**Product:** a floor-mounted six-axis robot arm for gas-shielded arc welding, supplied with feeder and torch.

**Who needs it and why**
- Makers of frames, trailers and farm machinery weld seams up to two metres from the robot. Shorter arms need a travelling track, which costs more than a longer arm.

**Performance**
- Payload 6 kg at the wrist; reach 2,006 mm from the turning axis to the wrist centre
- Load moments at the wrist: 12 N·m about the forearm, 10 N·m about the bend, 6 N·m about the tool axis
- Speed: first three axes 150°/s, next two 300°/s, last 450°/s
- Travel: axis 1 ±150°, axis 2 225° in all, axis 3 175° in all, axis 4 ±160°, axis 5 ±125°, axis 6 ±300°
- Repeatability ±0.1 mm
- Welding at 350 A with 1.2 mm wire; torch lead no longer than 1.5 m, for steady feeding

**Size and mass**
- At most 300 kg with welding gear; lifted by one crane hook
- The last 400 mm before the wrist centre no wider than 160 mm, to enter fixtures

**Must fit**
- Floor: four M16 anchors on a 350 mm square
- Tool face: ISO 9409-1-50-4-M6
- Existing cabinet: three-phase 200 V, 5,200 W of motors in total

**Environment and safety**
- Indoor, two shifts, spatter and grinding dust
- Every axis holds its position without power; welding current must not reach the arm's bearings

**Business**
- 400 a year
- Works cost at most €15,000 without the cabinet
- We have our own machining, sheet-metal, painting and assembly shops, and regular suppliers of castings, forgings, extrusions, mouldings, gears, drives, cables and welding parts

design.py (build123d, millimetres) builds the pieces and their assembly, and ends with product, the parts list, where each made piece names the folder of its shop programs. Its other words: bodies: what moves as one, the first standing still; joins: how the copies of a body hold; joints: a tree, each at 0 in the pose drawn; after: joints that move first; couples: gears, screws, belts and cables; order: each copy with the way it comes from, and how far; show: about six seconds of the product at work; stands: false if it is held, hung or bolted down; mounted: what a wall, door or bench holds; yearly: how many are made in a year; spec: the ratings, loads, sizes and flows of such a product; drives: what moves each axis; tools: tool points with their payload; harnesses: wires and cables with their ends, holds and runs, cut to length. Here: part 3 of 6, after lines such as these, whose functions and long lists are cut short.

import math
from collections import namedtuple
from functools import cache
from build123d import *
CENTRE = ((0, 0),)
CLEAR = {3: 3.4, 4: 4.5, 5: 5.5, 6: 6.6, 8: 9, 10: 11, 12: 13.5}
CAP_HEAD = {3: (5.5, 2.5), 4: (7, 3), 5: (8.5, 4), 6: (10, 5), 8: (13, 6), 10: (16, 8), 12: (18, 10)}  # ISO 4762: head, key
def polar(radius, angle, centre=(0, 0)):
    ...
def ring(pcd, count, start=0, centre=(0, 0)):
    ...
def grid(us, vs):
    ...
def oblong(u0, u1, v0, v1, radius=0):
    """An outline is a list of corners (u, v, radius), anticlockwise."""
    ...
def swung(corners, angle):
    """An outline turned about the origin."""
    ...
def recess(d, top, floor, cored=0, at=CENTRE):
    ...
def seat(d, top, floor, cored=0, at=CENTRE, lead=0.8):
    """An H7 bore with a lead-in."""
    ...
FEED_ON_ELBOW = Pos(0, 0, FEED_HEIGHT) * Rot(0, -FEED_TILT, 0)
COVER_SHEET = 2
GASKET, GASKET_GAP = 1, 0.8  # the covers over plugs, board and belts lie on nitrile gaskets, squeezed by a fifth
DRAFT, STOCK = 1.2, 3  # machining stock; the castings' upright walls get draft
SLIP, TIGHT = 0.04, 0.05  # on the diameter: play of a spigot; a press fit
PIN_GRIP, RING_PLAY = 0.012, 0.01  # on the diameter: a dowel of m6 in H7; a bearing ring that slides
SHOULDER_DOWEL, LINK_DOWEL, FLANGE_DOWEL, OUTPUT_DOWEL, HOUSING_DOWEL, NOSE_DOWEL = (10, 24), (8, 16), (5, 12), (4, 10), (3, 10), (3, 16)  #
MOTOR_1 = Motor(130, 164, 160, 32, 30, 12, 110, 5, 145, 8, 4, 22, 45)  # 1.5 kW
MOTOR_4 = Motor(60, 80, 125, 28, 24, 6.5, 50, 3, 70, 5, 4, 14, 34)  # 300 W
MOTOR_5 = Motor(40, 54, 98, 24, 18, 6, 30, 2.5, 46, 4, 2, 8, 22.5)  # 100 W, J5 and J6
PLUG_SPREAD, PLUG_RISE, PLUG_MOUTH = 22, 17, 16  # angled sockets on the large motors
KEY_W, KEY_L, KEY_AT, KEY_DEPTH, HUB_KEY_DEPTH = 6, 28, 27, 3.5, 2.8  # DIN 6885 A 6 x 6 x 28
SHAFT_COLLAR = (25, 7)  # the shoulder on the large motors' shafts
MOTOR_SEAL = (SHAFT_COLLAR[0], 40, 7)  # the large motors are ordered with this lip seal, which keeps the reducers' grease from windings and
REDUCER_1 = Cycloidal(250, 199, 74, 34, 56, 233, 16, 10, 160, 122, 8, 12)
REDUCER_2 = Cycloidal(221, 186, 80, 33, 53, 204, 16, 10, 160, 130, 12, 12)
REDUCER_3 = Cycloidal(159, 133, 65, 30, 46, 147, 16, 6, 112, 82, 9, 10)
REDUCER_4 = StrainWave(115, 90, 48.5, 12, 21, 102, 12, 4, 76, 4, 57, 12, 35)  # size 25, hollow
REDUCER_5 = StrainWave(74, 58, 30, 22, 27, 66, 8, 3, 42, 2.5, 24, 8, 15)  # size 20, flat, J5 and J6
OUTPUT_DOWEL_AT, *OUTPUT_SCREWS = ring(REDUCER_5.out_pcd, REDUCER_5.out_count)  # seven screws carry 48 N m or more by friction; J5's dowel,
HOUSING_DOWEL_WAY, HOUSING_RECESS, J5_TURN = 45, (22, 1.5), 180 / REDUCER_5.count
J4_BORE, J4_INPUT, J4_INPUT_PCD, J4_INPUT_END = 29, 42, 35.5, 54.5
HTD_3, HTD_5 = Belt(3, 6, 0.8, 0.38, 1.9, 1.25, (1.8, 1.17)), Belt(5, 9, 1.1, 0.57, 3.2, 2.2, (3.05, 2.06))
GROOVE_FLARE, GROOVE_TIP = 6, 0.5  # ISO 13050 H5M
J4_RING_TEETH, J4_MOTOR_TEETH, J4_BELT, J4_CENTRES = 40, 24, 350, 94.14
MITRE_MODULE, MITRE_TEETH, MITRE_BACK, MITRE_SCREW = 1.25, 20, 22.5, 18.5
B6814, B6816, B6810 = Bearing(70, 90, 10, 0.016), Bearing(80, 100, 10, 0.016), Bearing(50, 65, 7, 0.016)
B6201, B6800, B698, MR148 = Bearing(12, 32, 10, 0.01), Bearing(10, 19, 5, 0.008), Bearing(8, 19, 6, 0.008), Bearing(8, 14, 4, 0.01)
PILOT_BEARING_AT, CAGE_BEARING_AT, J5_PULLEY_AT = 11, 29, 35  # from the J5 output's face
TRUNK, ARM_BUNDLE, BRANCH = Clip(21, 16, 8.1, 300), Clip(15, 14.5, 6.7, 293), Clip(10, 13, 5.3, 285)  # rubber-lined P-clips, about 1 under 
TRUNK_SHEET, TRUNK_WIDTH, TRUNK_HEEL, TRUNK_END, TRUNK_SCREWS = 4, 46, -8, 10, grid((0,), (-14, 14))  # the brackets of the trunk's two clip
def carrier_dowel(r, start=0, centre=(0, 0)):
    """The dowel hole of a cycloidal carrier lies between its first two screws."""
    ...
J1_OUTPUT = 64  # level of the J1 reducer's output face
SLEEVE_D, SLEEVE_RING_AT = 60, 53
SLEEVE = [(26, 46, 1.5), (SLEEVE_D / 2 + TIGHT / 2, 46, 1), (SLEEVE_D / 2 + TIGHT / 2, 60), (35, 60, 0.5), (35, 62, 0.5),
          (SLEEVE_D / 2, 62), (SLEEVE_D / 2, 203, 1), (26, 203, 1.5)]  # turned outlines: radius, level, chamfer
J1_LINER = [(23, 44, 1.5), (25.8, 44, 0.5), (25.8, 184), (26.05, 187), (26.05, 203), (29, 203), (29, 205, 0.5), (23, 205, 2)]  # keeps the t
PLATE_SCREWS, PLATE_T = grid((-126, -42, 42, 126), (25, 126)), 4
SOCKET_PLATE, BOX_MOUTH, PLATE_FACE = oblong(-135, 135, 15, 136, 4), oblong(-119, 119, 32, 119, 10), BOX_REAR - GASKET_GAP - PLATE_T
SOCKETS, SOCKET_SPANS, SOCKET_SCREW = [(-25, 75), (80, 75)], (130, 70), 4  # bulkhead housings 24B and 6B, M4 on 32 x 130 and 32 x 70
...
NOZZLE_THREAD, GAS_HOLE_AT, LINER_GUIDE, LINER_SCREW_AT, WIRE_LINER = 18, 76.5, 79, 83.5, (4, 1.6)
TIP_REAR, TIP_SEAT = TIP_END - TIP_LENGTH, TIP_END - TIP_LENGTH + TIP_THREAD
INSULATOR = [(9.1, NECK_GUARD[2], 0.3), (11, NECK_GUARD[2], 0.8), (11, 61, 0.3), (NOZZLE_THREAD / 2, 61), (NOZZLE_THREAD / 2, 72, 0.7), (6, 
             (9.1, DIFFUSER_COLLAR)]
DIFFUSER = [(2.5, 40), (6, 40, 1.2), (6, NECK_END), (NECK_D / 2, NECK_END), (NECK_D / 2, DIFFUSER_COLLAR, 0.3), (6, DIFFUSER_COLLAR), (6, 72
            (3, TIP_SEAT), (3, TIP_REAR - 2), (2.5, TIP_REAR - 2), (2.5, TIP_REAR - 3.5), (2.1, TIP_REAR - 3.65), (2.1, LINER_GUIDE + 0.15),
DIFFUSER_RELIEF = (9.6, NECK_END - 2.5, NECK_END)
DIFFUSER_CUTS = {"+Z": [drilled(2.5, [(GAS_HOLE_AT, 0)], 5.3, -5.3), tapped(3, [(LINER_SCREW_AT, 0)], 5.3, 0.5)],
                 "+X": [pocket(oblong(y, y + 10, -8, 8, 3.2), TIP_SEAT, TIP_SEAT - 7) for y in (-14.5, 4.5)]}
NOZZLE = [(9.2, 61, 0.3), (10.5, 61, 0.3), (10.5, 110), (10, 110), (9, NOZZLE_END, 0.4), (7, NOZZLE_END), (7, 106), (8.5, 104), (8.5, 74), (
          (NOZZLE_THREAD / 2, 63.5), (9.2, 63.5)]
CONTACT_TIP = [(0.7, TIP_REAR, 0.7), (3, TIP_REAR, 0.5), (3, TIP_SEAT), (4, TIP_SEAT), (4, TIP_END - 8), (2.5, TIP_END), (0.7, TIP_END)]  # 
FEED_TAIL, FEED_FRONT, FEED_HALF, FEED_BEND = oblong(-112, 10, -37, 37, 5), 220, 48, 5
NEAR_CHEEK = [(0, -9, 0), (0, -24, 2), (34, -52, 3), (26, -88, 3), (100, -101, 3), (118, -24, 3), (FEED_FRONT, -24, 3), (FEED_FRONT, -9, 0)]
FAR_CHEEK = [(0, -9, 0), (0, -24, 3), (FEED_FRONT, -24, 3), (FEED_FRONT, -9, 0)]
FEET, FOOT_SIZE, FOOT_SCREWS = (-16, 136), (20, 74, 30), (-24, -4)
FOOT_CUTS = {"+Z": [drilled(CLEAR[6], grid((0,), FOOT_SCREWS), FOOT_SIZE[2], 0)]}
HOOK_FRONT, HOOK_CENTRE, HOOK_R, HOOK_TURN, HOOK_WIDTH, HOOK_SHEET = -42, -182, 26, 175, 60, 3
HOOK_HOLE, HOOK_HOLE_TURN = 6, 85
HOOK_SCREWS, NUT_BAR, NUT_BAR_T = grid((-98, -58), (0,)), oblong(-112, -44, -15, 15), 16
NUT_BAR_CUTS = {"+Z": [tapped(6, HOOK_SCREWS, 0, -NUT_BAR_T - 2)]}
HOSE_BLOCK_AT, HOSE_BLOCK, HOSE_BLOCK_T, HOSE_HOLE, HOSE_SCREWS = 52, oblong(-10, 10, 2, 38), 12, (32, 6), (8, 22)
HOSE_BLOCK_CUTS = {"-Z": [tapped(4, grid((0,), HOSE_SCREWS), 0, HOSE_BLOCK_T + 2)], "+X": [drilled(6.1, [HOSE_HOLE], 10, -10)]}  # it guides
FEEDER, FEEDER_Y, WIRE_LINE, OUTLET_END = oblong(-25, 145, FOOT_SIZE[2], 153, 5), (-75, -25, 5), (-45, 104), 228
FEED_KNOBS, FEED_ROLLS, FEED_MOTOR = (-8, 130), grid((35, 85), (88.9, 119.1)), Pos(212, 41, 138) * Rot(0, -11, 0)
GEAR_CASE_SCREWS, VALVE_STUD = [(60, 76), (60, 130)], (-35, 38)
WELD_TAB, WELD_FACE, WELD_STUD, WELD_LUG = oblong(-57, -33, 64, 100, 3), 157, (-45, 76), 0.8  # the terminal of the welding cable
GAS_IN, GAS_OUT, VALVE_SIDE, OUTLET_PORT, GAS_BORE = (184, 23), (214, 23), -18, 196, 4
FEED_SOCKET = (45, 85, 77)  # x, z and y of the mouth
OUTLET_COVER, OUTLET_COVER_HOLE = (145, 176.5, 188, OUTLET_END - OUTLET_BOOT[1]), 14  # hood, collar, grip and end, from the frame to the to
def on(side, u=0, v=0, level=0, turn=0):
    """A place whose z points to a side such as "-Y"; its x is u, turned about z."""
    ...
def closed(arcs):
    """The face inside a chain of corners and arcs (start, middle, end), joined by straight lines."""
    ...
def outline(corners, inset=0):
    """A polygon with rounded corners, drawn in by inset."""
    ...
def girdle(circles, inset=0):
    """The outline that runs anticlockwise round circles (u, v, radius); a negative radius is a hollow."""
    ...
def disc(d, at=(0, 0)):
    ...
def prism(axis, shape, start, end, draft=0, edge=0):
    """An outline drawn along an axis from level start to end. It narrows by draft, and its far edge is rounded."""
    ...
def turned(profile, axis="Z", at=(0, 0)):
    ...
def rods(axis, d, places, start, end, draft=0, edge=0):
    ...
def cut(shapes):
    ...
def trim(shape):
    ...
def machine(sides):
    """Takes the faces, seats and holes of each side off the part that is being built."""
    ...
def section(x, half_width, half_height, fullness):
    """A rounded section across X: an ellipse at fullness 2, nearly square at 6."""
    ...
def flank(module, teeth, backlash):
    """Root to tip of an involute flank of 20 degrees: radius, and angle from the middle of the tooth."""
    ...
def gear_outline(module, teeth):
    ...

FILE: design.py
# ================================================================ lower arm
@cache
def lower_arm_form():
    with BuildPart() as arm:
        add(prism("Y", girdle(ARM_OUTLINE), ARM_PARTING, -170, DRAFT))
        trim(prism("X", ARM_OUTER, -200, 200))
        fillet([edge for edge in arm.edges() if edge.bounding_box().max.Y < ARM_PARTING - 5], 8)
        with BuildPart():  # the inner flank sweeps over to the elbow
            add(prism("Y", girdle(ARM_OUTLINE), ARM_PARTING, 20, DRAFT))
            trim(prism("X", ARM_INNER, -200, 200))
        add(prism("Y", disc(J2_SKIRT), ARM_PARTING, -92, DRAFT, 6))
        add(prism("Y", disc(J2_SKIRT), ARM_PARTING, -60, DRAFT))
        add(prism("Y", ARM_LUG, ARM_PARTING, ARM_LUG_Y, DRAFT))
        add(prism("Y", oblong(40, J3_BUFFER_SEAT + STOCK, J3_BUFFER_AT[1] - 23, J3_BUFFER_AT[1] + 23, 6), ARM_PARTING, -121, DRAFT, 4))
        with BuildPart(mode=Mode.SUBTRACT):  # the hubs' hollows and the cable channel, with a cross rib under each end of the cover
            add(prism("Y", girdle(ARM_POCKET), -165, -30, 1.5))
            trim(prism("X", ARM_FLOOR, -200, 200))
            for z, way in zip((COVER_SPAN[0] + 4, COVER_SPAN[1] - 18), ARM_WAYS):
                cut(prism("Y", oblong(-160, way[0][0], z, z + 12, 4), -120, -170, 1.5))
                cut(prism("Y", oblong(way[1][0], 90, z, z + 12, 4), -120, -170, 1.5))
        add(prism("Y", disc(24, ARM_EARTH_AT), CHANNEL_FLOOR + 1, ARM_EARTH_SEAT - 2, 10))
        add(prism("Y", disc(66, J3_STOP_AT), -45, J3_STOP_FACE + STOCK, DRAFT))
        with BuildPart():  # a rib along the rear of the upper hollow
            add(prism("Y", HOLLOW_RIB, -36, -110, 1.5))
            cut(Pos(0, -14, 0) * prism("X", ARM_FLOOR, -200, 200))
            cut(prism("X", ARM_INNER, -200, 200) - prism("X", ARM_FLOOR, -200, 200))
        for r, level, at, skirt, top in ((REDUCER_2, J2_OUTPUT, (0, 0), 226, -55), (REDUCER_3, J3_OUTPUT, J3_AT, 166, 15)):
            cut([prism("Y", disc(skirt, at), top, level + ARM_PILOT + STOCK, 2, 3), prism("Y", disc(r.out - 2 * STOCK, at), top, level + STOCK, 2, 2)])
    return arm.part


@cache
def lower_arm_room():
    """The box section behind the cable channel"""
    with BuildPart() as room:
        add(prism("Y", ARM_CORE, *ARM_CORE_Y))
        fillet(room.faces().filter_by(Plane.XZ).edges(), 5)
        add(rods("Y", ARM_WINDOW_D, ARM_WINDOWS, ARM_CORE_Y[0] + 5, CHANNEL_FLOOR - 1))
    return room.part


def make_lower_arm():
    with BuildPart() as arm:
        add(lower_arm_form())
        cut(lower_arm_room())
        machine(ARM_CUTS)
    return arm.part


# ================================================================ elbow
@cache
def elbow_form():
    with BuildPart() as elbow:
        add(prism("Y", CASE, ELBOW_NEAR, CASE_SIDE - STOCK, DRAFT, 4))
        add(prism("Y", CASE, ELBOW_NEAR, ELBOW_FAR + STOCK, DRAFT, 8))
        add(prism("Y", girdle(ELBOW_BODY), ELBOW_NEAR, ELBOW_FAR + STOCK, DRAFT, 6))
        add([prism("Y", ELBOW_LUG, ELBOW_NEAR, 45, DRAFT), prism("Y", disc(ELBOW_BOSS_D, ELBOW_BOSS), ELBOW_NEAR, ELBOW_BOSS_FACE, 10)])
        for end in (-38, 38):
            add(FEED_ON_ELBOW * prism("Y", FEED_PAD, ELBOW_NEAR, end, DRAFT))
    return elbow.part


@cache
def elbow_room():
    """The bay of the J4 motor, the belt and cable room, and the grease room of J3"""
    with BuildPart() as room:
        add(prism("Y", CASE_ROOM, CASE_SIDE + 10, ELBOW_FAR - ELBOW_WALL))
        fillet(room.faces().filter_by(Plane.XZ).edges(), 3)
        add(prism("Y", ELBOW_ROOM, ELBOW_NEAR + ELBOW_WALL, ELBOW_FAR - ELBOW_WALL - 1))
        add(prism("Y", CASE_WINDOW, CASE_SIDE - STOCK - 1, -80))
        add(prism("Y", FAR_WINDOW, 70, ELBOW_FAR + STOCK + 1))
        add(prism("Y", oblong(142, 200, 180, 270, 10), CASE_SIDE + 14, MOTOR_BAY_SIDE - ELBOW_WALL))
        add(prism("X", disc(84, J4_AT), 220, 260))
        add(prism("Y", MOTOR_BAY, ELBOW_FAR + STOCK + 1, MOTOR_BAY_SIDE, 0, 3))
        add(turned([(0, 14), (78, 14), (78, J3_CASE_FACE - STOCK), (63, J3_CASE_FACE - STOCK), (63, 80, 4), (52, 80), (52, 99), (0, 99)], "Y"))
    return room.part


def make_elbow():
    with BuildPart() as elbow:
        add(elbow_form())
        cut(elbow_room())
        machine(ELBOW_CUTS)
    return elbow.part


HORN = Pos(HORN_MOUTH[0], 0, HORN_MOUTH[1]) * Rot(0, -HORN_WAY, 0)  # x runs from the mouth into the horn


@cache
def side_cover_form():
    with BuildPart() as cover:
        add(prism("Y", outline(CASE, 6), CASE_SIDE + STOCK, CASE_SIDE - COVER_WALL, 3, 1.5))
        add(prism("Y", SIDE_PANEL, CASE_SIDE - 3, PANEL_TOP, 15, 3))
        with BuildPart(mode=Mode.PRIVATE) as horn:
            add(prism("Y", girdle([(-30, 0, 29), (HORN_LENGTH, 0, 22)]), CASE_SIDE + STOCK, HORN_TOP, 2, 19))
            split(bisect_by=Plane.YZ)
            with BuildPart():  # a band round the mouth
                add(prism("Y", girdle([(-30, 0, 29), (HORN_LENGTH, 0, 22)], -HORN_BAND[1]), CASE_SIDE + STOCK, HORN_TOP - HORN_BAND[1], 2, 19 + HORN_BAND[1]))
                trim(prism("Z", [(0, CASE_SIDE + STOCK, 0), (0, HORN_TOP - 5, 0), (HORN_BAND[0] - 2, HORN_TOP - 5, 0), (HORN_BAND[0], CASE_SIDE + STOCK, 0)], -40, 40))
        add(HORN * horn.part)
    return cover.part


@cache
def side_cover_room():
    with BuildPart() as room:
        add(prism("Y", oblong(12, HORN_LENGTH + 15, -16, 16, 14), CASE_SIDE + STOCK + 1, HORN_TOP + COVER_WALL, 0, 13))
        add([prism("X", disc(BUSH_D, (HORN_AXIS, 0)), -1, 30), prism("X", disc(BUSH_LIP + 0.6, (HORN_AXIS, 0)), BUSH_NECK - 0.5, 30)])
        add(prism("Y", oblong(-14, 28, -SLOT / 2, SLOT / 2), CASE_SIDE + STOCK + 1, HORN_AXIS))
    return HORN * room.part


def make_side_cover():
    with BuildPart() as cover:
        add(side_cover_form())
        cut(side_cover_room())
        machine(SIDE_COVER_CUTS)
    return cover.part


# ================================================================ forearm and wrist
@cache
def fork_form():
    with BuildPart() as fork:
        add(Solid.make_loft([section(*row) for row in FORK_ROWS]))
        side = FORK_SIDE + 2
        trim(prism("X", [(side, -70, 0), (side + 1.5, 0, 0), (side, 70, 0), (-side, 70, 0), (-side - 1.5, 0, 0), (-side, -70, 0)], 600, 1150))
        trim(prism("Y", girdle([(700, 0, 130), (*J5_AT, CHEEK_R)]), -70, 70))
        add(turned([(0, TUBE_FRONT - 5), (FORK_FLANGE[0], TUBE_FRONT - 5), (FORK_FLANGE[0], FORK_FLANGE[1] - 8), (62, FORK_FLANGE[1]), (48, FORK_FLANGE[1] + 6),
                    (0, FORK_FLANGE[1] + 6)], "X"))
        for end in (-70, 70):
            cut(prism("Z", oblong(600, TUBE_FRONT - 2.5, -90, 90), end, 0, DRAFT))
            cut(prism("Z", oblong(955, 1160, 2 - FORK_GAP, FORK_GAP - 2, 33), end, 0, DRAFT))
    return fork.part


@cache
def fork_room():
    """The room of the two wrist motors"""
    with BuildPart() as room:
        add(prism("X", FORK_ROOM, 755, 928, 0, 5))
        add(prism("X", disc(FORK_NECK - 2), TUBE_FRONT - 5, 770))
        add(prism("Y", FORK_WINDOW, -56, 56))
    return room.part


def make_fork():
    with BuildPart() as fork:
        add(fork_form())
        cut(fork_room())
        machine(FORK_CUTS)
    return fork.part


@cache
def fork_cover_form():
    with BuildPart() as cover:
        add(prism("Y", girdle(FORK_COVER), FORK_SIDE - 2, 57, 3))
        add(prism("Y", girdle(FORK_COVER, 1.5), 57, FORK_COVER_TOP - 2, 56))
        add(prism("Y", girdle(FORK_COVER, FORK_PANEL), 64, FORK_COVER_TOP, 10, 1))
        with BuildPart(mode=Mode.SUBTRACT):
            add(prism("Y", girdle(FORK_COVER, 4), FORK_SIDE - 3, 54.5, 3))
            add(prism("Y", girdle(FORK_COVER, 5), 54.5, FORK_COVER_TOP - 3.5, 55))
            cut([prism("Y", lug, FORK_COVER_TOP, FORK_SIDE - 4, 2) for lug in FORK_LUGS])
    return cover.part


def make_fork_cover():
    with BuildPart() as cover:
        add(fork_cover_form())
        machine(FORK_COVER_CUTS)
    return cover.part


@cache
def wrist_form():
    with BuildPart() as wrist:
        add(turned([(0, -WRIST_SIDE - 2), (WRIST_R - 1, -WRIST_SIDE - 2), (WRIST_R, 0), (WRIST_R - 1, WRIST_SIDE + 2), (0, WRIST_SIDE + 2)], "Y"))
        add(Rot(30, 0, 0) * turned(WRIST_NOSE, "X"))
        trim(prism("Z", [(-60, -45, 0), (NOSE_FRONT + 2, -45, 0), (NOSE_FRONT + STOCK, 0, 0), (NOSE_FRONT + 2, 45, 0), (-60, 45, 0)], -60, 60))
    return wrist.part


def make_wrist():
    with BuildPart() as wrist:
        add(wrist_form())
        machine(WRIST_CUTS)
    return wrist.part


def lathe_piece(profile, axis, cuts=None):
    with BuildPart() as piece:
        add(turned(profile, axis))
        machine(cuts or {})
    return piece.part

def make_collar():
    return lathe_piece(COLLAR, "X", COLLAR_CUTS)


def make_j4_shaft():
    return lathe_piece(J4_SHAFT, "X", J4_SHAFT_CUTS)


def make_forearm_tube():
    return lathe_piece(TUBE, "X", TUBE_CUTS)


def make_collar_block():
    return milled_piece(prism("Z", COLLAR_BLOCK, 0, COLLAR_BLOCK_T), COLLAR_BLOCK_CUTS)


def make_j1_stop_pin():
    return lathe_piece(J1_STOP, "Z", J1_STOP_CUTS)


def make_j3_stop_pin():
    return lathe_piece(J3_STOP, "Z", J3_STOP_CUTS)


def make_j1_liner():
    return lathe_piece(J1_LINER, "Z")


def make_j5_cage():
    return lathe_piece(CAGE, "Y", CAGE_CUTS)


def make_j6_spacer():
    return lathe_piece(J6_SPACER, "X")


def make_j1_sleeve():
    with BuildPart() as sleeve:
        add(turned(SLEEVE))
        cut(o_ring_groove(SLEEVE_D, SLEEVE_RING_AT))
    return sleeve.part


def make_cable_liner():
    d, start, end = LINER_NECK
    with BuildPart() as liner:
        add(turned(LINER, "X"))
        cut(turned([(d / 2, start), (d, start), (d, end), (d / 2, end)], "X"))
    return liner.part


def make_trunnion():
    return lathe_piece(TRUNNION, "Y", TRUNNION_CUTS)


def make_cross_shaft():
    return lathe_piece(CROSS_SHAFT, "Y", CROSS_SHAFT_CUTS)


def make_nose_cap():
    return lathe_piece(NOSE_CAP, "X", NOSE_CAP_CUTS)


def make_tool_flange():
    return lathe_piece(FLANGE, "X", FLANGE_CUTS)


def belt_groove(belt, radius):
    return oblong(radius - belt.depth, radius + 4, -belt.groove / 2, belt.groove / 2, belt.groove / 2)


def ring_groove():
    """A round bottom, flared flanks and rounded tips, open to beyond the rim."""
    r, floor, rim, land = HTD_5.groove / 2, RING_R - HTD_5.depth, RING_R - 0.05, 0.46 * HTD_5.pitch
    low = r * math.tan(math.radians(45 - GROOVE_FLARE / 2)) + 0.01
    side = [(rim + 4, land, 0), (rim, land, 0), (rim, low + (rim - floor) * math.tan(math.radians(GROOVE_FLARE)), GROOVE_TIP), (floor, low, r)]
    return outline(side + [(u, -v, radius) for u, v, radius in side[::-1]])


def make_ring_pulley():
    with BuildPart() as pulley:
        add(turned(RING_PULLEY, "X"))
        groove = prism("X", ring_groove(), J4_BELT_AT - 7, J4_BELT_AT + 7)
        cut([Rot(360 * k / J4_RING_TEETH, 0, 0) * groove for k in range(J4_RING_TEETH)])
        machine(RING_PULLEY_CUTS)
    return pulley.part


def make_j1_gear():
    with BuildPart() as gear:
        extrude(gear_outline(J1_MODULE, J1_GEAR_TEETH), GEAR_WIDTH)
        machine({"-Z": [seat(GEAR_BORE, 0, GEAR_WIDTH + 1)], **J1_GEAR_CUTS})
    return gear.part


def keyway(bore, start, end):
    """DIN 6885 in a hub."""
    return prism("Z", oblong(0, bore / 2 + HUB_KEY_DEPTH, -KEY_W / 2, KEY_W / 2), start, end)


def make_j1_pinion():
    with BuildPart() as pinion:
        extrude(gear_outline(J1_MODULE, J1_PINION_TEETH), PINION_TEETH_TO)
        add(prism("Z", disc(PINION_HUB), PINION_TEETH_TO, PINION_LENGTH))
        machine({"+Z": [seat(MOTOR_1.shaft, PINION_LENGTH, -1)]})
        cut(keyway(MOTOR_1.shaft, -1, PINION_LENGTH + 1))
    return pinion.part


# ================================================================ sheet metal
def plate(shape, thickness, *holes):
    """A flat blank on z = 0; holes are outlines, or (diameter, places)."""
    with BuildPart() as blank:
        add(prism("Z", shape, 0, thickness))
        for hole in holes:
            cut(rods("Z", *hole, -1, thickness + 1) if isinstance(hole, tuple) else prism("Z", hole, -1, thickness + 1))
    return blank.part


def make_socket_plate():
    windows = [[(y + u, z + v, r) for u, v, r in swung(oblong(-17.5, 17.5, 6 - span / 2, span / 2 - 6, 2), turn)] for (y, z), span, turn in zip(SOCKETS, SOCKET_SPANS, SOCKET_TURNS)]
    return plate(SOCKET_PLATE, PLATE_T, (CLEAR[5], PLATE_SCREWS), (SOCKET_SCREW, SOCKET_THREADS), *windows)


def make_socket_gasket():
    return plate(SOCKET_PLATE, GASKET, (CLEAR[5], PLATE_SCREWS), BOX_MOUTH)


def make_lid_gasket():
    return plate(LID, GASKET, (CLEAR[5], LID_SCREWS), LID_WINDOW)


def make_side_gasket():
    return plate(outline(CASE, 6), GASKET, (CLEAR[4], SIDE_SCREWS), outline(CASE_WINDOW, -2))


def make_hatch_gasket():
    """A tongue shuts the hatch's slot up to the grommet."""
    x, z = GROMMET_AT
    with BuildSketch() as window:
        add(outline(FAR_WINDOW))
        cut(outline(oblong(x - 18, x + 18, 0, z - 5)))
        add(disc(GROMMET[0] + 4, GROMMET_AT))
    return plate(FAR_COVER, GASKET, (CLEAR[4], FAR_SCREWS), window.face())


def make_fork_gasket():
    with BuildSketch() as window:
        add(girdle(FORK_COVER, 4.5))
        cut([outline(lug) for lug in FORK_LUGS])
    return plate(girdle(FORK_COVER), GASKET, (CLEAR[4], FORK_COVER_SCREWS), window.face())


def make_horn_plug():
    return plate(oblong(HORN_AXIS + 10, SIDE_FACE, -SLOT / 2 - 0.5, SLOT / 2 + 0.5), HORN_PLUG, (BUSH_D - 0.5, [(HORN_AXIS, 0)]))


def make_slot_plate():
    return plate(SLOT_PLATE, SLOT_PLATE_T, (CLEAR[4], SLOT_SCREWS))


def make_arm_cover():
    with BuildPart() as cover:
        add(plate(girdle(ARM_OUTLINE, 9), COVER_SHEET, (5, ARM_COVER_SCREWS)))
        trim(prism("Z", oblong(-200, 200, *COVER_SPAN), -1, 3))
    return cover.part


def make_j2_cap():
    return plate(disc(J2_CAP), COVER_SHEET, (CLEAR[3], J2_CAP_SCREWS))


def make_j3_cap():
    return plate(disc(J3_CAP, J3_AT), COVER_SHEET, (CLEAR[3], J3_CAP_SCREWS), (J3_CAP_HOLE, [J3_AT]))


def make_elbow_hatch():
    (x, z), half = GROMMET_AT, GROMMET[1] / 2 + 1
    return plate(FAR_COVER, COVER_SHEET, (CLEAR[4], FAR_SCREWS), (GROMMET[0], [GROMMET_AT]), oblong(x - half, x + half, 0, z))


def make_retainer():
    return plate(disc(RETAINER[1], J5_AT), RETAINER[2], (RETAINER[0], [J5_AT]), (CLEAR[3], RETAINER_SCREWS))


def motor_plate(size, motor, screws, slot):
    """A motor's pilot and threads, and slots by which the plate slides to tension the belt"""
    slots = [oblong(u - slot[0] / 2, u + slot[0] / 2, v - slot[1] / 2, v + slot[1] / 2, min(slot) / 2) for u, v in screws]
    return plate(oblong(-size[0] / 2, size[0] / 2, -size[1] / 2, size[1] / 2, 4), size[2], (motor.pilot + 0.3, CENTRE),
                 (motor.screw, ring(motor.pcd, motor.count, 45)), *slots)


def make_j4_motor_plate():
    return motor_plate(J4_PLATE, MOTOR_4, J4_PLATE_SCREWS, (CLEAR[5], 10))


def make_wrist_motor_plate():
    return motor_plate(MOTOR_PLATE, MOTOR_5, MOTOR_PLATE_SCREWS, (9, CLEAR[4]))


def make_tie_bracket():
    """A foot on z = 0 with its screws beside the origin, and a tongue that the harness is tied to"""
    t = TIE_SHEET
    with BuildPart() as bracket:
        add(prism("Y", [(TIE_HEEL, 0, 0), (TIE_FOOT, 0, 2 * t), (TIE_FOOT, TIE_HEIGHT, 0), (TIE_FOOT - t, TIE_HEIGHT, 0), (TIE_FOOT - t, t, t), (TIE_HEEL, t, 0)],
                  -TIE_WIDTH / 2, TIE_WIDTH / 2))
        cut(rods("Z", CLEAR[4], ring(TIE_PITCH, 2, 90), -1, t + 1))
    return bracket.part


def make_trunk_bracket(foot, height):
    """A foot on z = 0 with its screws beside the origin, and a leg that carries a clip of the trunk"""
    t = TRUNK_SHEET
    with BuildPart() as bracket:
        add(prism("Y", [(TRUNK_HEEL, 0, 0), (foot, 0, 2 * t), (foot, height, 0), (foot - t, height, 0), (foot - t, t, t), (TRUNK_HEEL, t, 0)], -TRUNK_WIDTH / 2, TRUNK_WIDTH / 2))
        cut(rods("Z", CLEAR[5], TRUNK_SCREWS, -1, t + 1) + rods("X", 5, [(TRUNK.screw, height - TRUNK_END)], foot - t, foot))
    return bracket.part


def make_base_bracket():
    return make_trunk_bracket(*BASE_BRACKET)


def make_table_bracket():
    return make_trunk_bracket(*TABLE_BRACKET)


def make_motor_guard():
    """A foot on z = 0 and a wall that stands beside the J3 motor."""
    t, out = GUARD_SHEET, GUARD_OUT
    with BuildPart() as guard:
        add(prism("Y", [(GUARD_IN, 0, 0), (GUARD_IN, -t, 0), (out - t, -t, t), (out - t, -3 * t, 0), (out, -3 * t, 0), (out, 0, 2 * t)], *GUARD_FOOT))
        add(prism("X", GUARD_WALL, out - t, out))
        cut(rods("Z", CLEAR[4], GUARD_HOLES, -t, 0))
    return guard.part


def make_feeder_bracket():
    t, r = FEED_SHEET, FEED_BEND
    with BuildPart() as bracket:
        add(prism("Z", FEED_TAIL, -t, 0))
        add(prism("X", [(FEED_HALF, -r - t, 0), (FEED_HALF, 0, r + t), (-FEED_HALF, 0, r + t), (-FEED_HALF, -r - t, 0), (t - FEED_HALF, -r - t, 0),
                        (t - FEED_HALF, -t, r), (FEED_HALF - t, -t, r), (FEED_HALF - t, -r - t, 0)], 0, FEED_FRONT))
        add(prism("Y", NEAR_CHEEK, -FEED_HALF, t - FEED_HALF))
        add(prism("Y", FAR_CHEEK, FEED_HALF - t, FEED_HALF))
        cut(rods("Z", CLEAR[8], FEED_SCREWS, -t, 0) + rods("Z", CLEAR[6], grid(FEET, FOOT_SCREWS) + HOOK_SCREWS, -t, 0))
        cut(rods("Z", CLEAR[4], grid((HOSE_BLOCK_AT,), HOSE_SCREWS), -t, 0))
    return bracket.part


def make_cable_hook():
    centre = (HOOK_CENTRE, -HOOK_SHEET - HOOK_R)
    curl = [[Vector(polar(r, 90 + HOOK_TURN * k / 2, centre)) for k in range(3)] for r in (HOOK_R + HOOK_SHEET, HOOK_R)]
    with BuildPart() as hook:
        add(prism("Y", closed([[Vector(HOOK_FRONT, 0)], curl[0], curl[1][::-1], [Vector(HOOK_FRONT, -HOOK_SHEET)]]), -HOOK_WIDTH / 2, HOOK_WIDTH / 2))
        cut(rods("Z", CLEAR[6], HOOK_SCREWS, -HOOK_SHEET, 0))
        cut(Pos(centre[0], 0, centre[1]) * Rot(0, -HOOK_HOLE_TURN, 0) * prism("Z", disc(HOOK_HOLE), HOOK_R - 1, HOOK_R + HOOK_SHEET + 1))
    return hook.part


def make_encoder_board():
    return plate(oblong(-BOARD[0] / 2, BOARD[0] / 2, -BOARD[1] / 2, BOARD[1] / 2), BOARD_T, (3.2, BOARD_HOLES))


# ================================================================ feeder mount and torch
def milled_piece(blank, cuts):
    with BuildPart() as piece:
        add(blank)
        machine(cuts)
    return piece.part


def make_nut_bar():
    return milled_piece(prism("Z", NUT_BAR, -NUT_BAR_T, 0), NUT_BAR_CUTS)


def make_hose_block():
    return milled_piece(prism("Z", HOSE_BLOCK, 0, HOSE_BLOCK_T), HOSE_BLOCK_CUTS)


def make_slot_bar():
    return milled_piece(prism("Z", SLOT_BAR, 0, SLOT_BAR_T), SLOT_BAR_CUTS)


def make_feeder_foot():
    return milled_piece(prism("Z", oblong(-FOOT_SIZE[0] / 2, FOOT_SIZE[0] / 2, -FOOT_SIZE[1] / 2, FOOT_SIZE[1] / 2), 0, FOOT_SIZE[2]), FOOT_CUTS)


def make_torch_bracket():
    return milled_piece(prism("Y", ANGLE, -BRACKET_WIDTH / 2, BRACKET_WIDTH / 2), BRACKET_CUTS)


def make_torch_clamp():
    with BuildPart() as clamp:
        add(prism("X", CLAMP, *CLAMP_SPAN))
        machine(CLAMP_CUTS)
        cut(prism("X", oblong(0, 50, TORCH_AXIS - CLAMP_SLIT / 2, TORCH_AXIS + CLAMP_SLIT / 2), *CLAMP_SPAN))
    return clamp.part


def make_insulating_disc():
    return lathe_piece(SPACER, "X", SPACER_CUTS)


def make_torch_body():
    with BuildPart() as body:
        add(lathe_piece(TORCH_BODY, "X", TORCH_BODY_CUTS))
        cut(on("+X") * o_ring_groove(TORCH_SPIGOT, TORCH_RING_AT))
    return body.part


def make_body_shell():
    return lathe_piece(BODY_SHELL, "X", BODY_SHELL_CUTS)


def make_lead_boot(d, grip):
    bore, neck = (1 - BOOT_STRETCH) * d / 2, d / 2 + BOOT_WALL
    return turned([(bore, -grip, 0.5), (neck, -grip, 1), (neck, 0), (BOOT_R, 12), (BOOT_R, BOOT_LENGTH, 1), (3, BOOT_LENGTH), (3, 0), (bore, 0)])


def make_terminal_boot():
    """A hood over the tab, the lug and the screw, whose head it grips; open to the cable"""
    (near, low, _), head, top = WELD_TAB[0], WELD_FACE + WELD_LUG + 10, WIRE_LINE[1] - 11.5
    with BuildPart() as boot:
        add(prism("X", oblong(near - 2.5, -12, low - 2.5, top, 3), WELD_FACE - 11, head + 8, 0, 2))
        cut([prism("X", oblong(near - 0.5, -32, low - 0.5, top + 1), WELD_FACE - 11, WELD_FACE + 0.5), prism("X", oblong(near - 0.5, 0, low - 0.5, top - 2), WELD_FACE - 11, head - 6)])
        cut([prism("X", oblong(-35, 0, low - 0.5, top - 2), WELD_FACE, head + 6), prism("X", disc((1 - BOOT_STRETCH) * CAP_HEAD[10][0], WELD_STUD), WELD_FACE, head)])
    return boot.part


def bent_tube(d, bore, start, end):
    """Along the torch, from x = start to this far beyond the bend."""
    bend = NECK_START + NECK_STRAIGHT
    with BuildPart() as tube:
        with BuildLine(Plane.XZ) as path:
            Line((start, 0), (bend, 0))
            arc = CenterArc((bend, -NECK_BEND_R), NECK_BEND_R, 90, -NECK_ANGLE)
            PolarLine(arc @ 1, end, -NECK_ANGLE)
        with BuildSketch(Plane.YZ.offset(start)):
            Circle(d / 2)
            Circle(bore / 2, mode=Mode.SUBTRACT)
        sweep(path=path.line)
    return tube.part


def make_torch_neck():
    with BuildPart() as neck:
        add(bent_tube(NECK_D, NECK_D - 2 * NECK_WALL, NECK_START, NECK_END))
        cut(TORCH.inverse() * TIP * prism("X", disc(12), NECK_END - NECK_THREAD, NECK_END + 1))
    return neck.part


def make_neck_sleeve():
    return bent_tube(NECK_SLEEVE, NECK_D, CORE_FRONT, NECK_END - 1)


def make_neck_guard():
    d, start, end = NECK_GUARD
    return lathe_piece([(NECK_SLEEVE / 2, start), (d / 2, start), (d / 2, end), (NECK_SLEEVE / 2, end)], "X")


def make_wire_liner():
    return bent_tube(*WIRE_LINER, PIN_END + 4, TIP_REAR)  # it runs on through the torch lead to the feeder

def make_nozzle_insulator():
    return lathe_piece(INSULATOR, "X")


def make_gas_diffuser():
    d, start, end = DIFFUSER_RELIEF
    with BuildPart() as diffuser:
        add(lathe_piece(DIFFUSER, "X", DIFFUSER_CUTS))
        cut(turned([(d / 2, start), (d, start), (d, end), (d / 2, end)], "X"))
    return diffuser.part


def make_gas_nozzle():
    return lathe_piece(NOZZLE, "X")


def make_contact_tip():
    return lathe_piece(CONTACT_TIP, "X")


def make_sensor_spring():
    """106 long when free: it seats the head with 440 N"""
    (start, end), wire, coils, r = SENSOR_SPRING, 4.5, 7, 18.5
    with BuildPart() as spring:
        with BuildLine() as path:
            Helix((end - start - wire) / coils, end - start - wire, r, (0, 0, start + wire / 2))
        with BuildSketch(Plane(path.line @ 0, z_dir=path.line % 0)):
            Circle(wire / 2)
        sweep(path=path.line, is_frenet=True)
    return on("+X") * spring.part


def make_power_pin():
    with BuildPart() as pin:
        add(turned(POWER_PIN, "X"))
        cut(rods("X", INDEX_PIN[0], INDEX_AT, TORCH_COLLAR - 0.5 - INDEX_PIN[1], TORCH_FACE))
    return pin.part


def make_torch_nut():
    with BuildPart() as nut:
        add(turned(TORCH_NUT, "X"))
        cut(rods("X", 5, ring(57, 6), TORCH_FACE - 2, NUT_FRONT))  # for a hook spanner
    return nut.part


def make_insulating_bush():
    return turned(SLEEVE_BUSH)


def lid_bead(play):
    """The two beads that the feeder's lid snaps over"""
    (_, low, _), (_, high, _) = FEEDER[1:3]
    return prism("X", oblong(FEEDER_Y[0] + 8 - play, FEEDER_Y[0] + 11 + play, low + 2.5 - play, high - 2.5 + play, 1.4), 40 - play, 80 + play)


def make_feeder_frame():
    lid, wall, back = FEEDER_Y
    with BuildPart() as frame:
        add(prism("Y", FEEDER, lid + 14, back, 0, 2))
        add([prism("Y", outline(FEEDER, 3.1), lid + 14, lid + 7), lid_bead(0)])
        cut(prism("Y", outline(FEEDER, 14), lid, wall))
        cut(rods("Z", 6, grid(FEET, FOOT_SCREWS), FOOT_SIZE[2], FOOT_SIZE[2] + 13))
        cut(rods("X", 12, [WIRE_LINE], -30, 150) + rods("X", 8, [VALVE_STUD], 135, 145) + rods("Y", CLEAR[5], GEAR_CASE_SCREWS, wall, back))
        cut(rods("Z", 6, grid(FEED_KNOBS, WIRE_LINE[:1]), 141, 153))
    return frame.part


def make_feeder_lid():
    with BuildPart() as lid:
        add(prism("Y", FEEDER, FEEDER_Y[0] + 14, FEEDER_Y[0], 0, 4.5))
        cut([prism("Y", outline(FEEDER, 3), FEEDER_Y[0] + 14, FEEDER_Y[0] + 3), lid_bead(0.05)])
    return lid.part


def make_feeder_motor():
    with BuildPart() as motor:
        add(prism("Y", oblong(0, 125, 50, 146, 30), FEEDER_Y[2], FEED_SOCKET[2], 0, 6))  # worm gear case
        add(FEED_MOTOR * turned([(0, -105), (35.5, -105, 3), (35.5, -47), (34, -47), (34, -44), (35.5, -44), (35.5, -20),
                                 (33, -18), (33, 0, 6), (9, 0), (9, 4, 1), (0, 4)], "X"))
        add(FEED_MOTOR * prism("X", disc(16, (0, 23)), -12, 12, 0, 4))
        cut([on("+Y", *FEED_SOCKET) * socket_well(18, 10.2), *rods("Y", 5, GEAR_CASE_SCREWS, FEEDER_Y[2], FEEDER_Y[2] + 12)])
    return motor.part


def make_feed_rolls():
    """Two pairs of grooved rolls on their plate"""
    wall, line = FEEDER_Y[1], WIRE_LINE[0]
    with BuildPart() as rolls:
        add(prism("Y", oblong(20, 100, 70, 136, 6), wall, wall - 3))
        for at in FEED_ROLLS:
            add(turned([(0, wall), (7, wall), (7, line + 6), (15, line + 6, 0.5), (15, line + 0.7), (14.3, line),
                        (15, line - 0.7), (15, line - 6, 0.5), (0, line - 6)], "Y", at))
        cut(rods("Y", CLEAR[5], GEAR_CASE_SCREWS, wall, wall - 3))
    return rolls.part


def make_pressure_knob():
    return turned([(0, 143), (3, 143, 0.5), (3, 153), (12.5, 153), (12.5, 196, 2), (0, 196)])


def make_wire_inlet():
    return turned([(1.5, -80), (12, -80, 1), (12, -66), (10, -64), (10, -60), (13, -58), (13, -46), (8, -44), (8, -25), (6, -25), (6, 15, 3), (1.5, 15)])


def make_wire_outlet():
    """The gas enters its front chamber, whose rear the torch lead's liner closes"""
    with BuildPart() as outlet:
        add([turned([(0, 105), (6, 105, 3), (6, 145), (11, 145), (11, 166), (8, 168), (8, 184), (10, 186), (10, OUTLET_END, 1), (0, OUTLET_END)], "X", WIRE_LINE),
             prism("X", WELD_TAB, WELD_FACE - 11, WELD_FACE)])
        cut(rods("X", 3, [WIRE_LINE], 105, OUTLET_END) + rods("X", 7, [WIRE_LINE], OUTLET_PORT - 6, OUTLET_END) + rods("X", 10, [WELD_STUD], WELD_FACE - 11, WELD_FACE))
        cut(rods("Y", GAS_BORE, [(OUTLET_PORT, WIRE_LINE[1])], WIRE_LINE[0], WIRE_LINE[0] + 10))
    return outlet.part


def make_outlet_cover():
    """A hood that closes down to the terminal's boot, and a collar that grips the live outlet; open to the gas hose"""
    (y, z), (start, collar, grip, end) = WIRE_LINE, OUTLET_COVER
    low = z - 11.3
    with BuildPart() as cover:
        add(prism("X", [(y - 15, low, 0), (y + 15, low, 0), (y + 15, z + 14, 5), (y - 15, z + 14, 5)], start, collar + 2.5))
        cut(prism("X", oblong(y - 12.5, y + 12.5, low - 5, z + 11.5, 3), start - 1, collar))
        add(prism("X", disc(OUTLET_BOOT[0] + 2 * BOOT_WALL, WIRE_LINE), collar, end))
        cut(rods("X", OUTLET_BOOT[0] + 0.4, [WIRE_LINE], collar - 1, grip) + rods("X", (1 - BOOT_STRETCH) * OUTLET_BOOT[0], [WIRE_LINE], grip - 1, end + 1))
        cut(rods("Y", OUTLET_COVER_HOLE, [(OUTLET_PORT, z)], y, y + 16))
    return cover.part


def make_gas_valve():
    with BuildPart() as valve:
        add([prism("Y", oblong(145, 180, 32, 44), -50, -20), *rods("X", 8, [VALVE_STUD], 137, 146)])
        add(prism("Z", oblong(172, 226, -52, VALVE_SIDE, 3), 10, 36))
        add(rods("Z", 34, [(202, -35)], 36, 66, 0, 2))
        cut(rods("Y", GAS_BORE, [GAS_IN, GAS_OUT], VALVE_SIDE, -35) + rods("X", GAS_BORE + 2, [(-35, GAS_IN[1])], GAS_IN[0] - 3, GAS_OUT[0] + 3))
    return valve.part


# ================================================================ servo motors: the flange's face on z = 0, the shaft along z
def o_ring_groove(d, level, cord=2):
    return turned([(d / 2 - 0.8 * cord, level - 0.7 * cord), (d / 2 + 1, level - 0.7 * cord), (d / 2 + 1, level + 0.7 * cord), (d / 2 - 0.8 * cord, level + 0.7 * cord)])


@cache
def make_o_ring(mean_d, cord=2):
    with BuildPart() as seal:
        Torus(mean_d / 2, cord / 2)
    return seal.part


def motor_block(m, start, end):
    with BuildPart() as block:
        add(prism("Z", oblong(-m.square / 2, m.square / 2, -m.square / 2, m.square / 2), start, end))
        with PolarLocations(0, 4, 45):
            cut(prism("Z", oblong(m.pcd / 2 - CAP_HEAD[m.screw][0] / 2 - 0.8, m.square, -m.square, m.square), start, end))
    return block.part


@cache
def make_motor(m):
    back = m.brake + m.encoder - m.length
    with BuildPart() as case:
        add(prism("Z", oblong(-m.square / 2, m.square / 2, -m.square / 2, m.square / 2), -m.flange, 0))
        trim(prism("Z", disc(m.corners), -m.flange, 0))
        add(motor_block(m, back, -m.flange))
        add(turned([(0, 0), ((m.pilot - SLIP) / 2, 0), ((m.pilot - SLIP) / 2, m.pilot_h, 0.5), (0, m.pilot_h)]))
        cut(rods("Z", 0.45 * m.square + 1, CENTRE, back + m.flange / 2 - 0.2, 0.2 - m.flange))
        cut(rods("Z", m.shaft + 0.08, CENTRE, back, m.pilot_h) + rods("Z", CLEAR[m.screw], ring(m.pcd, m.count, 45), -m.flange, 0))
        if m.square > 100:
            cut([o_ring_groove(m.pilot, 2.6), prism("Z", disc(SHAFT_COLLAR[0] + 0.08), -m.flange, m.pilot_h)])
            cut(prism("Z", disc(MOTOR_SEAL[1]), m.pilot_h - MOTOR_SEAL[2], m.pilot_h))
    return case.part


@cache
def make_rotor(m):
    back, r, magnets = m.brake + m.encoder - m.length, m.shaft / 2, 0.225 * m.square
    lining = back - m.brake / 2
    with BuildPart() as rotor:
        add(turned([(0, m.shaft_l), (r, m.shaft_l, 0.5), (r, -m.flange), (magnets, -m.flange), (magnets, back + m.flange / 2), (r, back + m.flange / 2),
                    (r, lining + 2), (0.35 * m.square, lining + 2), (0.35 * m.square, lining - 2), (r, lining - 2), (r, m.encoder / 2 - m.length),
                    (0.25 * m.square, m.encoder / 2 - m.length), (0.25 * m.square, m.encoder / 2 - m.length - 1), (0, m.encoder / 2 - m.length - 1)]))
        if m.square > 100:
            cut(prism("X", oblong(-KEY_W / 2, KEY_W / 2, KEY_AT - KEY_L / 2, KEY_AT + KEY_L / 2, KEY_W / 2), r - KEY_DEPTH, r + 1))
            add(prism("Z", disc(SHAFT_COLLAR[0]), -m.flange, SHAFT_COLLAR[1]))
            cut(rods("Z", 6, CENTRE, m.shaft_l - 18, m.shaft_l))
        else:
            cut(prism("Z", oblong(r - 0.5, r + 1, -r, r), m.pilot_h + 3, m.shaft_l))
    return rotor.part


def socket_well(d, depth):
    """The gap that a round plug's sleeve enters, round the contact insert."""
    return turned([(1.5, -depth), (d / 2, -depth), (d / 2, 0), (1.5, 0)])


def socket_place(m, which):
    """The mouth of a motor's power (0) or encoder (1) socket; z points out of it."""
    side = 2 * which - 1
    if m.square > 100:
        return on("+Z", side * PLUG_SPREAD, m.square / 2 + PLUG_RISE, PLUG_MOUTH - m.length)
    if m.square > 50:
        return on("+Y", 0, m.encoder - m.length - side * 12, m.square / 2 + 10)
    return on("-X", m.square / 2 + 5, m.encoder + m.brake / 2 + 7 - m.length - side * 7, -8)


@cache
def make_brake(m):
    """Closed by springs and lifted by a 24 V coil"""
    start = m.encoder - m.length
    with BuildPart() as brake:
        add(motor_block(m, start, start + m.brake))
        cut(rods("Z", 0.7 * m.square + 1, CENTRE, start + m.brake / 2 - 2.2, start + m.brake / 2 + 2.2) + rods("Z", m.shaft + 1, CENTRE, start, start + m.brake))
        if m.square < 50:
            add(prism("Z", oblong(-8, 7, m.square / 2, m.square / 2 + 10), start + 4.5, start + m.brake + 8.5))
            cut([socket_place(m, k) * prism("Z", oblong(-3.6, 3.6, -half, half), -6.2, 0) for k, half in enumerate((5.1, 6.6))])
        elif m.square < 100:
            add(socket_place(m, 0) * prism("Z", disc(16), -11, 0))
            cut(socket_place(m, 0) * socket_well(12.2, 9.2))
    return brake.part


@cache
def make_encoder(m):
    with BuildPart() as encoder:
        add(prism("Z", disc(0.9 * m.square), m.encoder - m.length, -m.length, 0, m.square / 20))
        cut(rods("Z", 0.6 * m.square, CENTRE, 4 - m.length, m.encoder - m.length))
        if m.square > 100:
            for k, (d, deep) in enumerate(((24, 12.2), (12.2, 9.2))):
                add(socket_place(m, k) * prism("Z", oblong(-13, 13, -38, 13, 8), 1 - PLUG_MOUTH, 0))
                cut(socket_place(m, k) * socket_well(d, deep))
        elif m.square > 50:
            add(socket_place(m, 1) * prism("Z", disc(16), -16, 0))
            cut(socket_place(m, 1) * socket_well(12.2, 9.2))
    return encoder.part


def make_key():
    with BuildPart() as key:
        with BuildSketch():
            SlotOverall(KEY_L, KEY_W)
        extrude(amount=KEY_W)
        chamfer(key.faces().filter_by(Plane.XY).edges(), 0.3)
    return key.part


# ================================================================ reducers: the output's face on z = 0, the input side along z
def make_reducer_case(r):
    with BuildPart() as case:
        add(turned([(r.out / 2 + 0.04, 6), (r.body / 2, 6, 1), (r.body / 2, r.flange_from), (r.flange / 2, r.flange_from, 0.8), (r.flange / 2, r.flange_to, 0.8),
                    ((r.body - SLIP) / 2, r.flange_to), ((r.body - SLIP) / 2, r.length, 1), (r.out / 2 + 0.04, r.length), (r.out / 2 + 0.04, r.length - 14.9),
                    (r.out / 2 + 5.5, r.length - 14.9), (r.out / 2 + 5.5, 19.9), (r.out / 2 + 0.04, 19.9)]))
        cut([o_ring_groove(r.body, r.flange_to + 5), *rods("Z", CLEAR[r.screw], ring(r.pcd, r.count, 11.25), r.flange_from, r.flange_to)])
    return case.part


def make_reducer_carrier(r):
    seat_r, floor = (B6814.outside + RING_PLAY) / 2, CARRIER_BEARING_AT
    hollow = [(51, r.length), (51, 55), (seat_r, 55, 0.8), (seat_r, floor), (42.5, floor), (42.5, floor - 2), (32, floor - 2), (32, 0)]
    bore = hollow if r is REDUCER_1 else [(21, r.length), (21, 24), (13, 24), (13, 0)]
    with BuildPart() as carrier:
        add(turned([((r.out - SLIP) / 2, 0, 1), ((r.out - SLIP) / 2, 20), (r.out / 2 + 5, 20), (r.out / 2 + 5, r.length - 15), (r.out / 2, r.length - 15),
                    (r.out / 2, r.length, 1), *bore]))
        cut(rods("Z", r.out_screw, ring(r.out_pcd, r.out_count), 0, 1.75 * r.out_screw) + rods("Z", LINK_DOWEL[0], carrier_dowel(r), 0, LINK_DOWEL[1] / 2))
        groove = r.out_pcd / 2 - 14
        cut(turned([(groove - 1.4, 0), (groove + 1.4, 0), (groove + 1.4, 1.6), (groove - 1.4, 1.6)]))
    return carrier.part


def make_centre_gear():
    """The hollow input of the J1 reducer; it turns round the cable sleeve, on a ball bearing at each end."""
    face, top = J1_GEAR_AT - J1_OUTPUT, J1_BEARING_AT + B6814.width - J1_OUTPUT
    journal, shoulder = (B6814.bore + B6814.grip) / 2, CARRIER_BEARING_AT + B6814.width
    with BuildPart() as gear:
        add(turned([(32, CARRIER_BEARING_AT), (journal, CARRIER_BEARING_AT, 0.8), (journal, shoulder), (37.5, shoulder), (37.5, 56.1),
                    (49.96, 56.1, 1), (49.96, face, 0.5), ((GEAR_BORE - SLIP) / 2, face), ((GEAR_BORE - SLIP) / 2, top - B6814.width, 0.3),
                    (journal, top - B6814.width), (journal, top, 0.8), (32, top)]))
        cut(rods("Z", 6, GEAR_SCREWS, face - 12, face))
    return gear.part


def make_input_gear(shaft_end):
    """The input gear of a solid reducer, keyed on a motor shaft that ends at this level."""
    with BuildPart() as gear:
        add(turned([(3.3, 8), (12, 8, 1), (12, shaft_end - 16), (20, shaft_end - 8), (20, shaft_end + 37, 1), (MOTOR_1.shaft / 2, shaft_end + 37, 0.5),
                    (MOTOR_1.shaft / 2, shaft_end), (3.3, shaft_end)]))
        cut(keyway(MOTOR_1.shaft, shaft_end + 1, shaft_end + 38))
    return gear.part


def make_wave_housing(r):
    body, flange = (r.body - SLIP) / 2, (r.flange - SLIP) / 2
    back = [(body, r.flange_to), (body, r.length, 0.8)] if r.length > r.flange_to else []
    with BuildPart() as housing:
        add(turned([(r.out / 2 + 0.04, r.proud), (body, r.proud, 0.5), (body, r.flange_from), (flange, r.flange_from), (flange, r.flange_to, 0.4),
                    *back, (r.shaft / 2 + 0.04, r.length), (r.shaft / 2 + 0.04, 16.1), (r.out / 2 + 3.3, 16.1), (r.out / 2 + 3.3, 7.9), (r.out / 2 + 0.04, 7.9)]))
        cut(rods("Z", CLEAR[r.screw], ring(r.pcd, r.count, 180 / r.count), r.flange_from, r.flange_to))
        if r is REDUCER_5:
            cut(rods("Z", HOUSING_DOWEL[0], [polar(r.pcd / 2, HOUSING_DOWEL_WAY)], r.flange_from, r.flange_to))
            cut(rods("Z", HOUSING_RECESS[0], CENTRE, r.length - HOUSING_RECESS[1], r.length))
    return housing.part


def output_screws(r):
    return OUTPUT_SCREWS if r is REDUCER_5 else ring(r.out_pcd, r.out_count)


def make_wave_output(r):
    bore = r.shaft / 2 + 0.45 if r is REDUCER_4 else 0
    with BuildPart() as output:
        add(turned([(bore, 0), ((r.out - SLIP) / 2, 0, 0.4), ((r.out - SLIP) / 2, 8), (r.out / 2 + 3, 8), (r.out / 2 + 3, 16), (bore, 16)]))
        cut(rods("Z", 4, output_screws(r), 0, 9))
        if r is REDUCER_5:
            cut(rods("Z", OUTPUT_DOWEL[0], [OUTPUT_DOWEL_AT], 0, OUTPUT_DOWEL[1] / 2))
            machine({"+Z": [seat(MR148.outside - MR148.grip, 16, PILOT_BEARING_AT, lead=0.3), recess(12, PILOT_BEARING_AT, PILOT_BEARING_AT - 1)]})
    return output.part


def make_j4_wave_generator():
    with BuildPart() as shaft:
        add(turned([(J4_BORE / 2, 1), (REDUCER_4.shaft / 2, 1), (REDUCER_4.shaft / 2, REDUCER_4.length + 0.4), (J4_INPUT / 2, REDUCER_4.length + 0.4),
                    (J4_INPUT / 2, J4_INPUT_END, 0.4), (J4_BORE / 2, J4_INPUT_END)]))
        cut(rods("Z", 3, ring(J4_INPUT_PCD, 6), J4_INPUT_END - 5, J4_INPUT_END))
    return shaft.part


def make_wave_generator(steps, flat):
    """The input shaft of a wrist reducer: (diameter, to level) outward, with a flat for a set screw."""
    with BuildPart() as shaft:
        for (last, start), (d, end) in zip(steps, steps[1:]):
            add(turned([(0, start), (d / 2, start, 0.3) if d > last else (d / 2, start), (d / 2, end, 0.3), (0, end)]))
        cut(prism("Z", oblong(3.5, 5, -4, 4), *flat))
    return shaft.part


# ================================================================ belts, gears, bearings, seals and fittings
def make_belt(belt, teeth_1, teeth_2, centres):
    """Round a pulley at the origin and one along x."""
    r1, r2 = (teeth * belt.pitch / (2 * math.pi) for teeth in (teeth_1, teeth_2))
    lean = math.asin((r1 - r2) / centres)
    wrap, run = r1 * (math.pi / 2 + lean), centres * math.cos(lean)
    half = wrap + run + r2 * (math.pi / 2 - lean)

    def point(s, out):
        if s < 0 or s > half:
            return Vector(point(abs(s) if s < 0 else 2 * half - s, out).X, -point(abs(s) if s < 0 else 2 * half - s, out).Y)
        if s < wrap + run:
            return Vector(polar(r1 + out, 180 - math.degrees(min(s, wrap) / r1))) + Vector(polar(max(s - wrap, 0), -math.degrees(lean)))
        return Vector(polar(r2 + out, math.degrees((half - s) / r2), (centres, 0)))

    tooth = [(-0.5, 0), (-0.44, 0.6), (-0.16, 0.97), (0.16, 0.97), (0.44, 0.6), (0.5, 0)]
    inside = [point(k * belt.pitch + u * belt.tooth[0], -belt.land - v * belt.tooth[1]) for k in range(round(2 * half / belt.pitch)) for u, v in tooth]
    back = closed([[point(s, belt.back) for s in arc] for arc in ((wrap, 0, -wrap), (-wrap - run, half, wrap + run))])
    with BuildPart() as loop:
        extrude(Pos(0, 0, -belt.width / 2) * Face(back.outer_wire(), [Wire.make_polygon(inside)]), belt.width, dir=(0, 0, 1))
    return loop.part


@cache
def make_pulley(belt, teeth, bore, hub_d, hub):
    """The hub's end on z = 0, the set screw along x: in the hub, or between the flanges where the hub is a mere boss."""
    r, top = teeth * belt.pitch / (2 * math.pi) - belt.land, hub + belt.width + 3
    with BuildPart() as pulley:
        add(turned([(bore / 2, 0), (hub_d / 2, 0), (hub_d / 2, hub), (r + 2, hub), (r + 2, hub + 1), (r, hub + 1), (r, top - 1), (r + 2, top - 1), (r + 2, top),
                    (bore / 2, top)]))
        with PolarLocations(0, teeth):
            cut(prism("Z", belt_groove(belt, r), hub + 1, top - 1))
        cut(rods("X", 4, [(0, hub / 2 if hub > 4 else (hub + top) / 2)], 0, 2 * r))
    return pulley.part


def make_mitre_gear():
    """The pitch cone's apex at the origin, the hub along z, the set screw along x."""
    pitch = MITRE_MODULE * MITRE_TEETH / 2
    cone, slant = pitch * math.sqrt(2), math.sqrt(0.5)
    side = [polar(r, angle) for r, angle in flank(MITRE_MODULE, MITRE_TEETH * math.sqrt(2), BACKLASH)]
    side.insert(0, (side[0][0] - 0.8, side[0][1]))
    heel = [Vector(pitch + (u - cone) * slant, v, pitch - (u - cone) * slant) for u, v in side + [(u, -v) for u, v in side[::-1]]]
    root = (pitch - 1.25 * MITRE_MODULE * slant, pitch + 1.25 * MITRE_MODULE * slant)
    with BuildPart() as gear:
        add(turned([(4, 0.7 * root[1]), (0.7 * root[0], 0.7 * root[1]), (1.02 * root[0], 1.02 * root[1]), (9, 15), (9, MITRE_BACK - 1), (5.5, MITRE_BACK - 1),
                    (5.5, MITRE_BACK), (4, MITRE_BACK)]))
        with PolarLocations(0, MITRE_TEETH):
            add(Solid.make_loft([Wire.make_polygon([p * k for p in heel]) for k in (0.72, 1)], ruled=True))
        cut(rods("X", 4, [(0, MITRE_SCREW)], 0, 12))
    return gear.part


def ball_row(b, play=0):
    """The ring that the balls sweep between the two raceways"""
    middle, ball = (b.bore + b.outside) / 4, 0.14 * (b.outside - b.bore) + play
    return turned(oblong(middle - ball, middle + ball, b.width / 2 - ball, b.width / 2 + ball, ball / 2))


@cache
def make_inner_ring(b):
    r = b.bore / 2 + (b.outside - b.bore) * 0.16
    with BuildPart() as inner:
        add([turned([(b.bore / 2, 0, 0.3), (r, 0), (r, b.width), (b.bore / 2, b.width, 0.3)]), ball_row(b)])
    return inner.part


@cache
def make_outer_ring(b):
    r = b.bore / 2 + (b.outside - b.bore) * 0.16 + 0.04
    with BuildPart() as outer:
        add(turned([(r + 1, 0), (b.outside / 2, 0, 0.3), (b.outside / 2, b.width, 0.3), (r + 1, b.width), (r, b.width - 1), (r, 1)]))
        cut(ball_row(b, 0.04))
    return outer.part
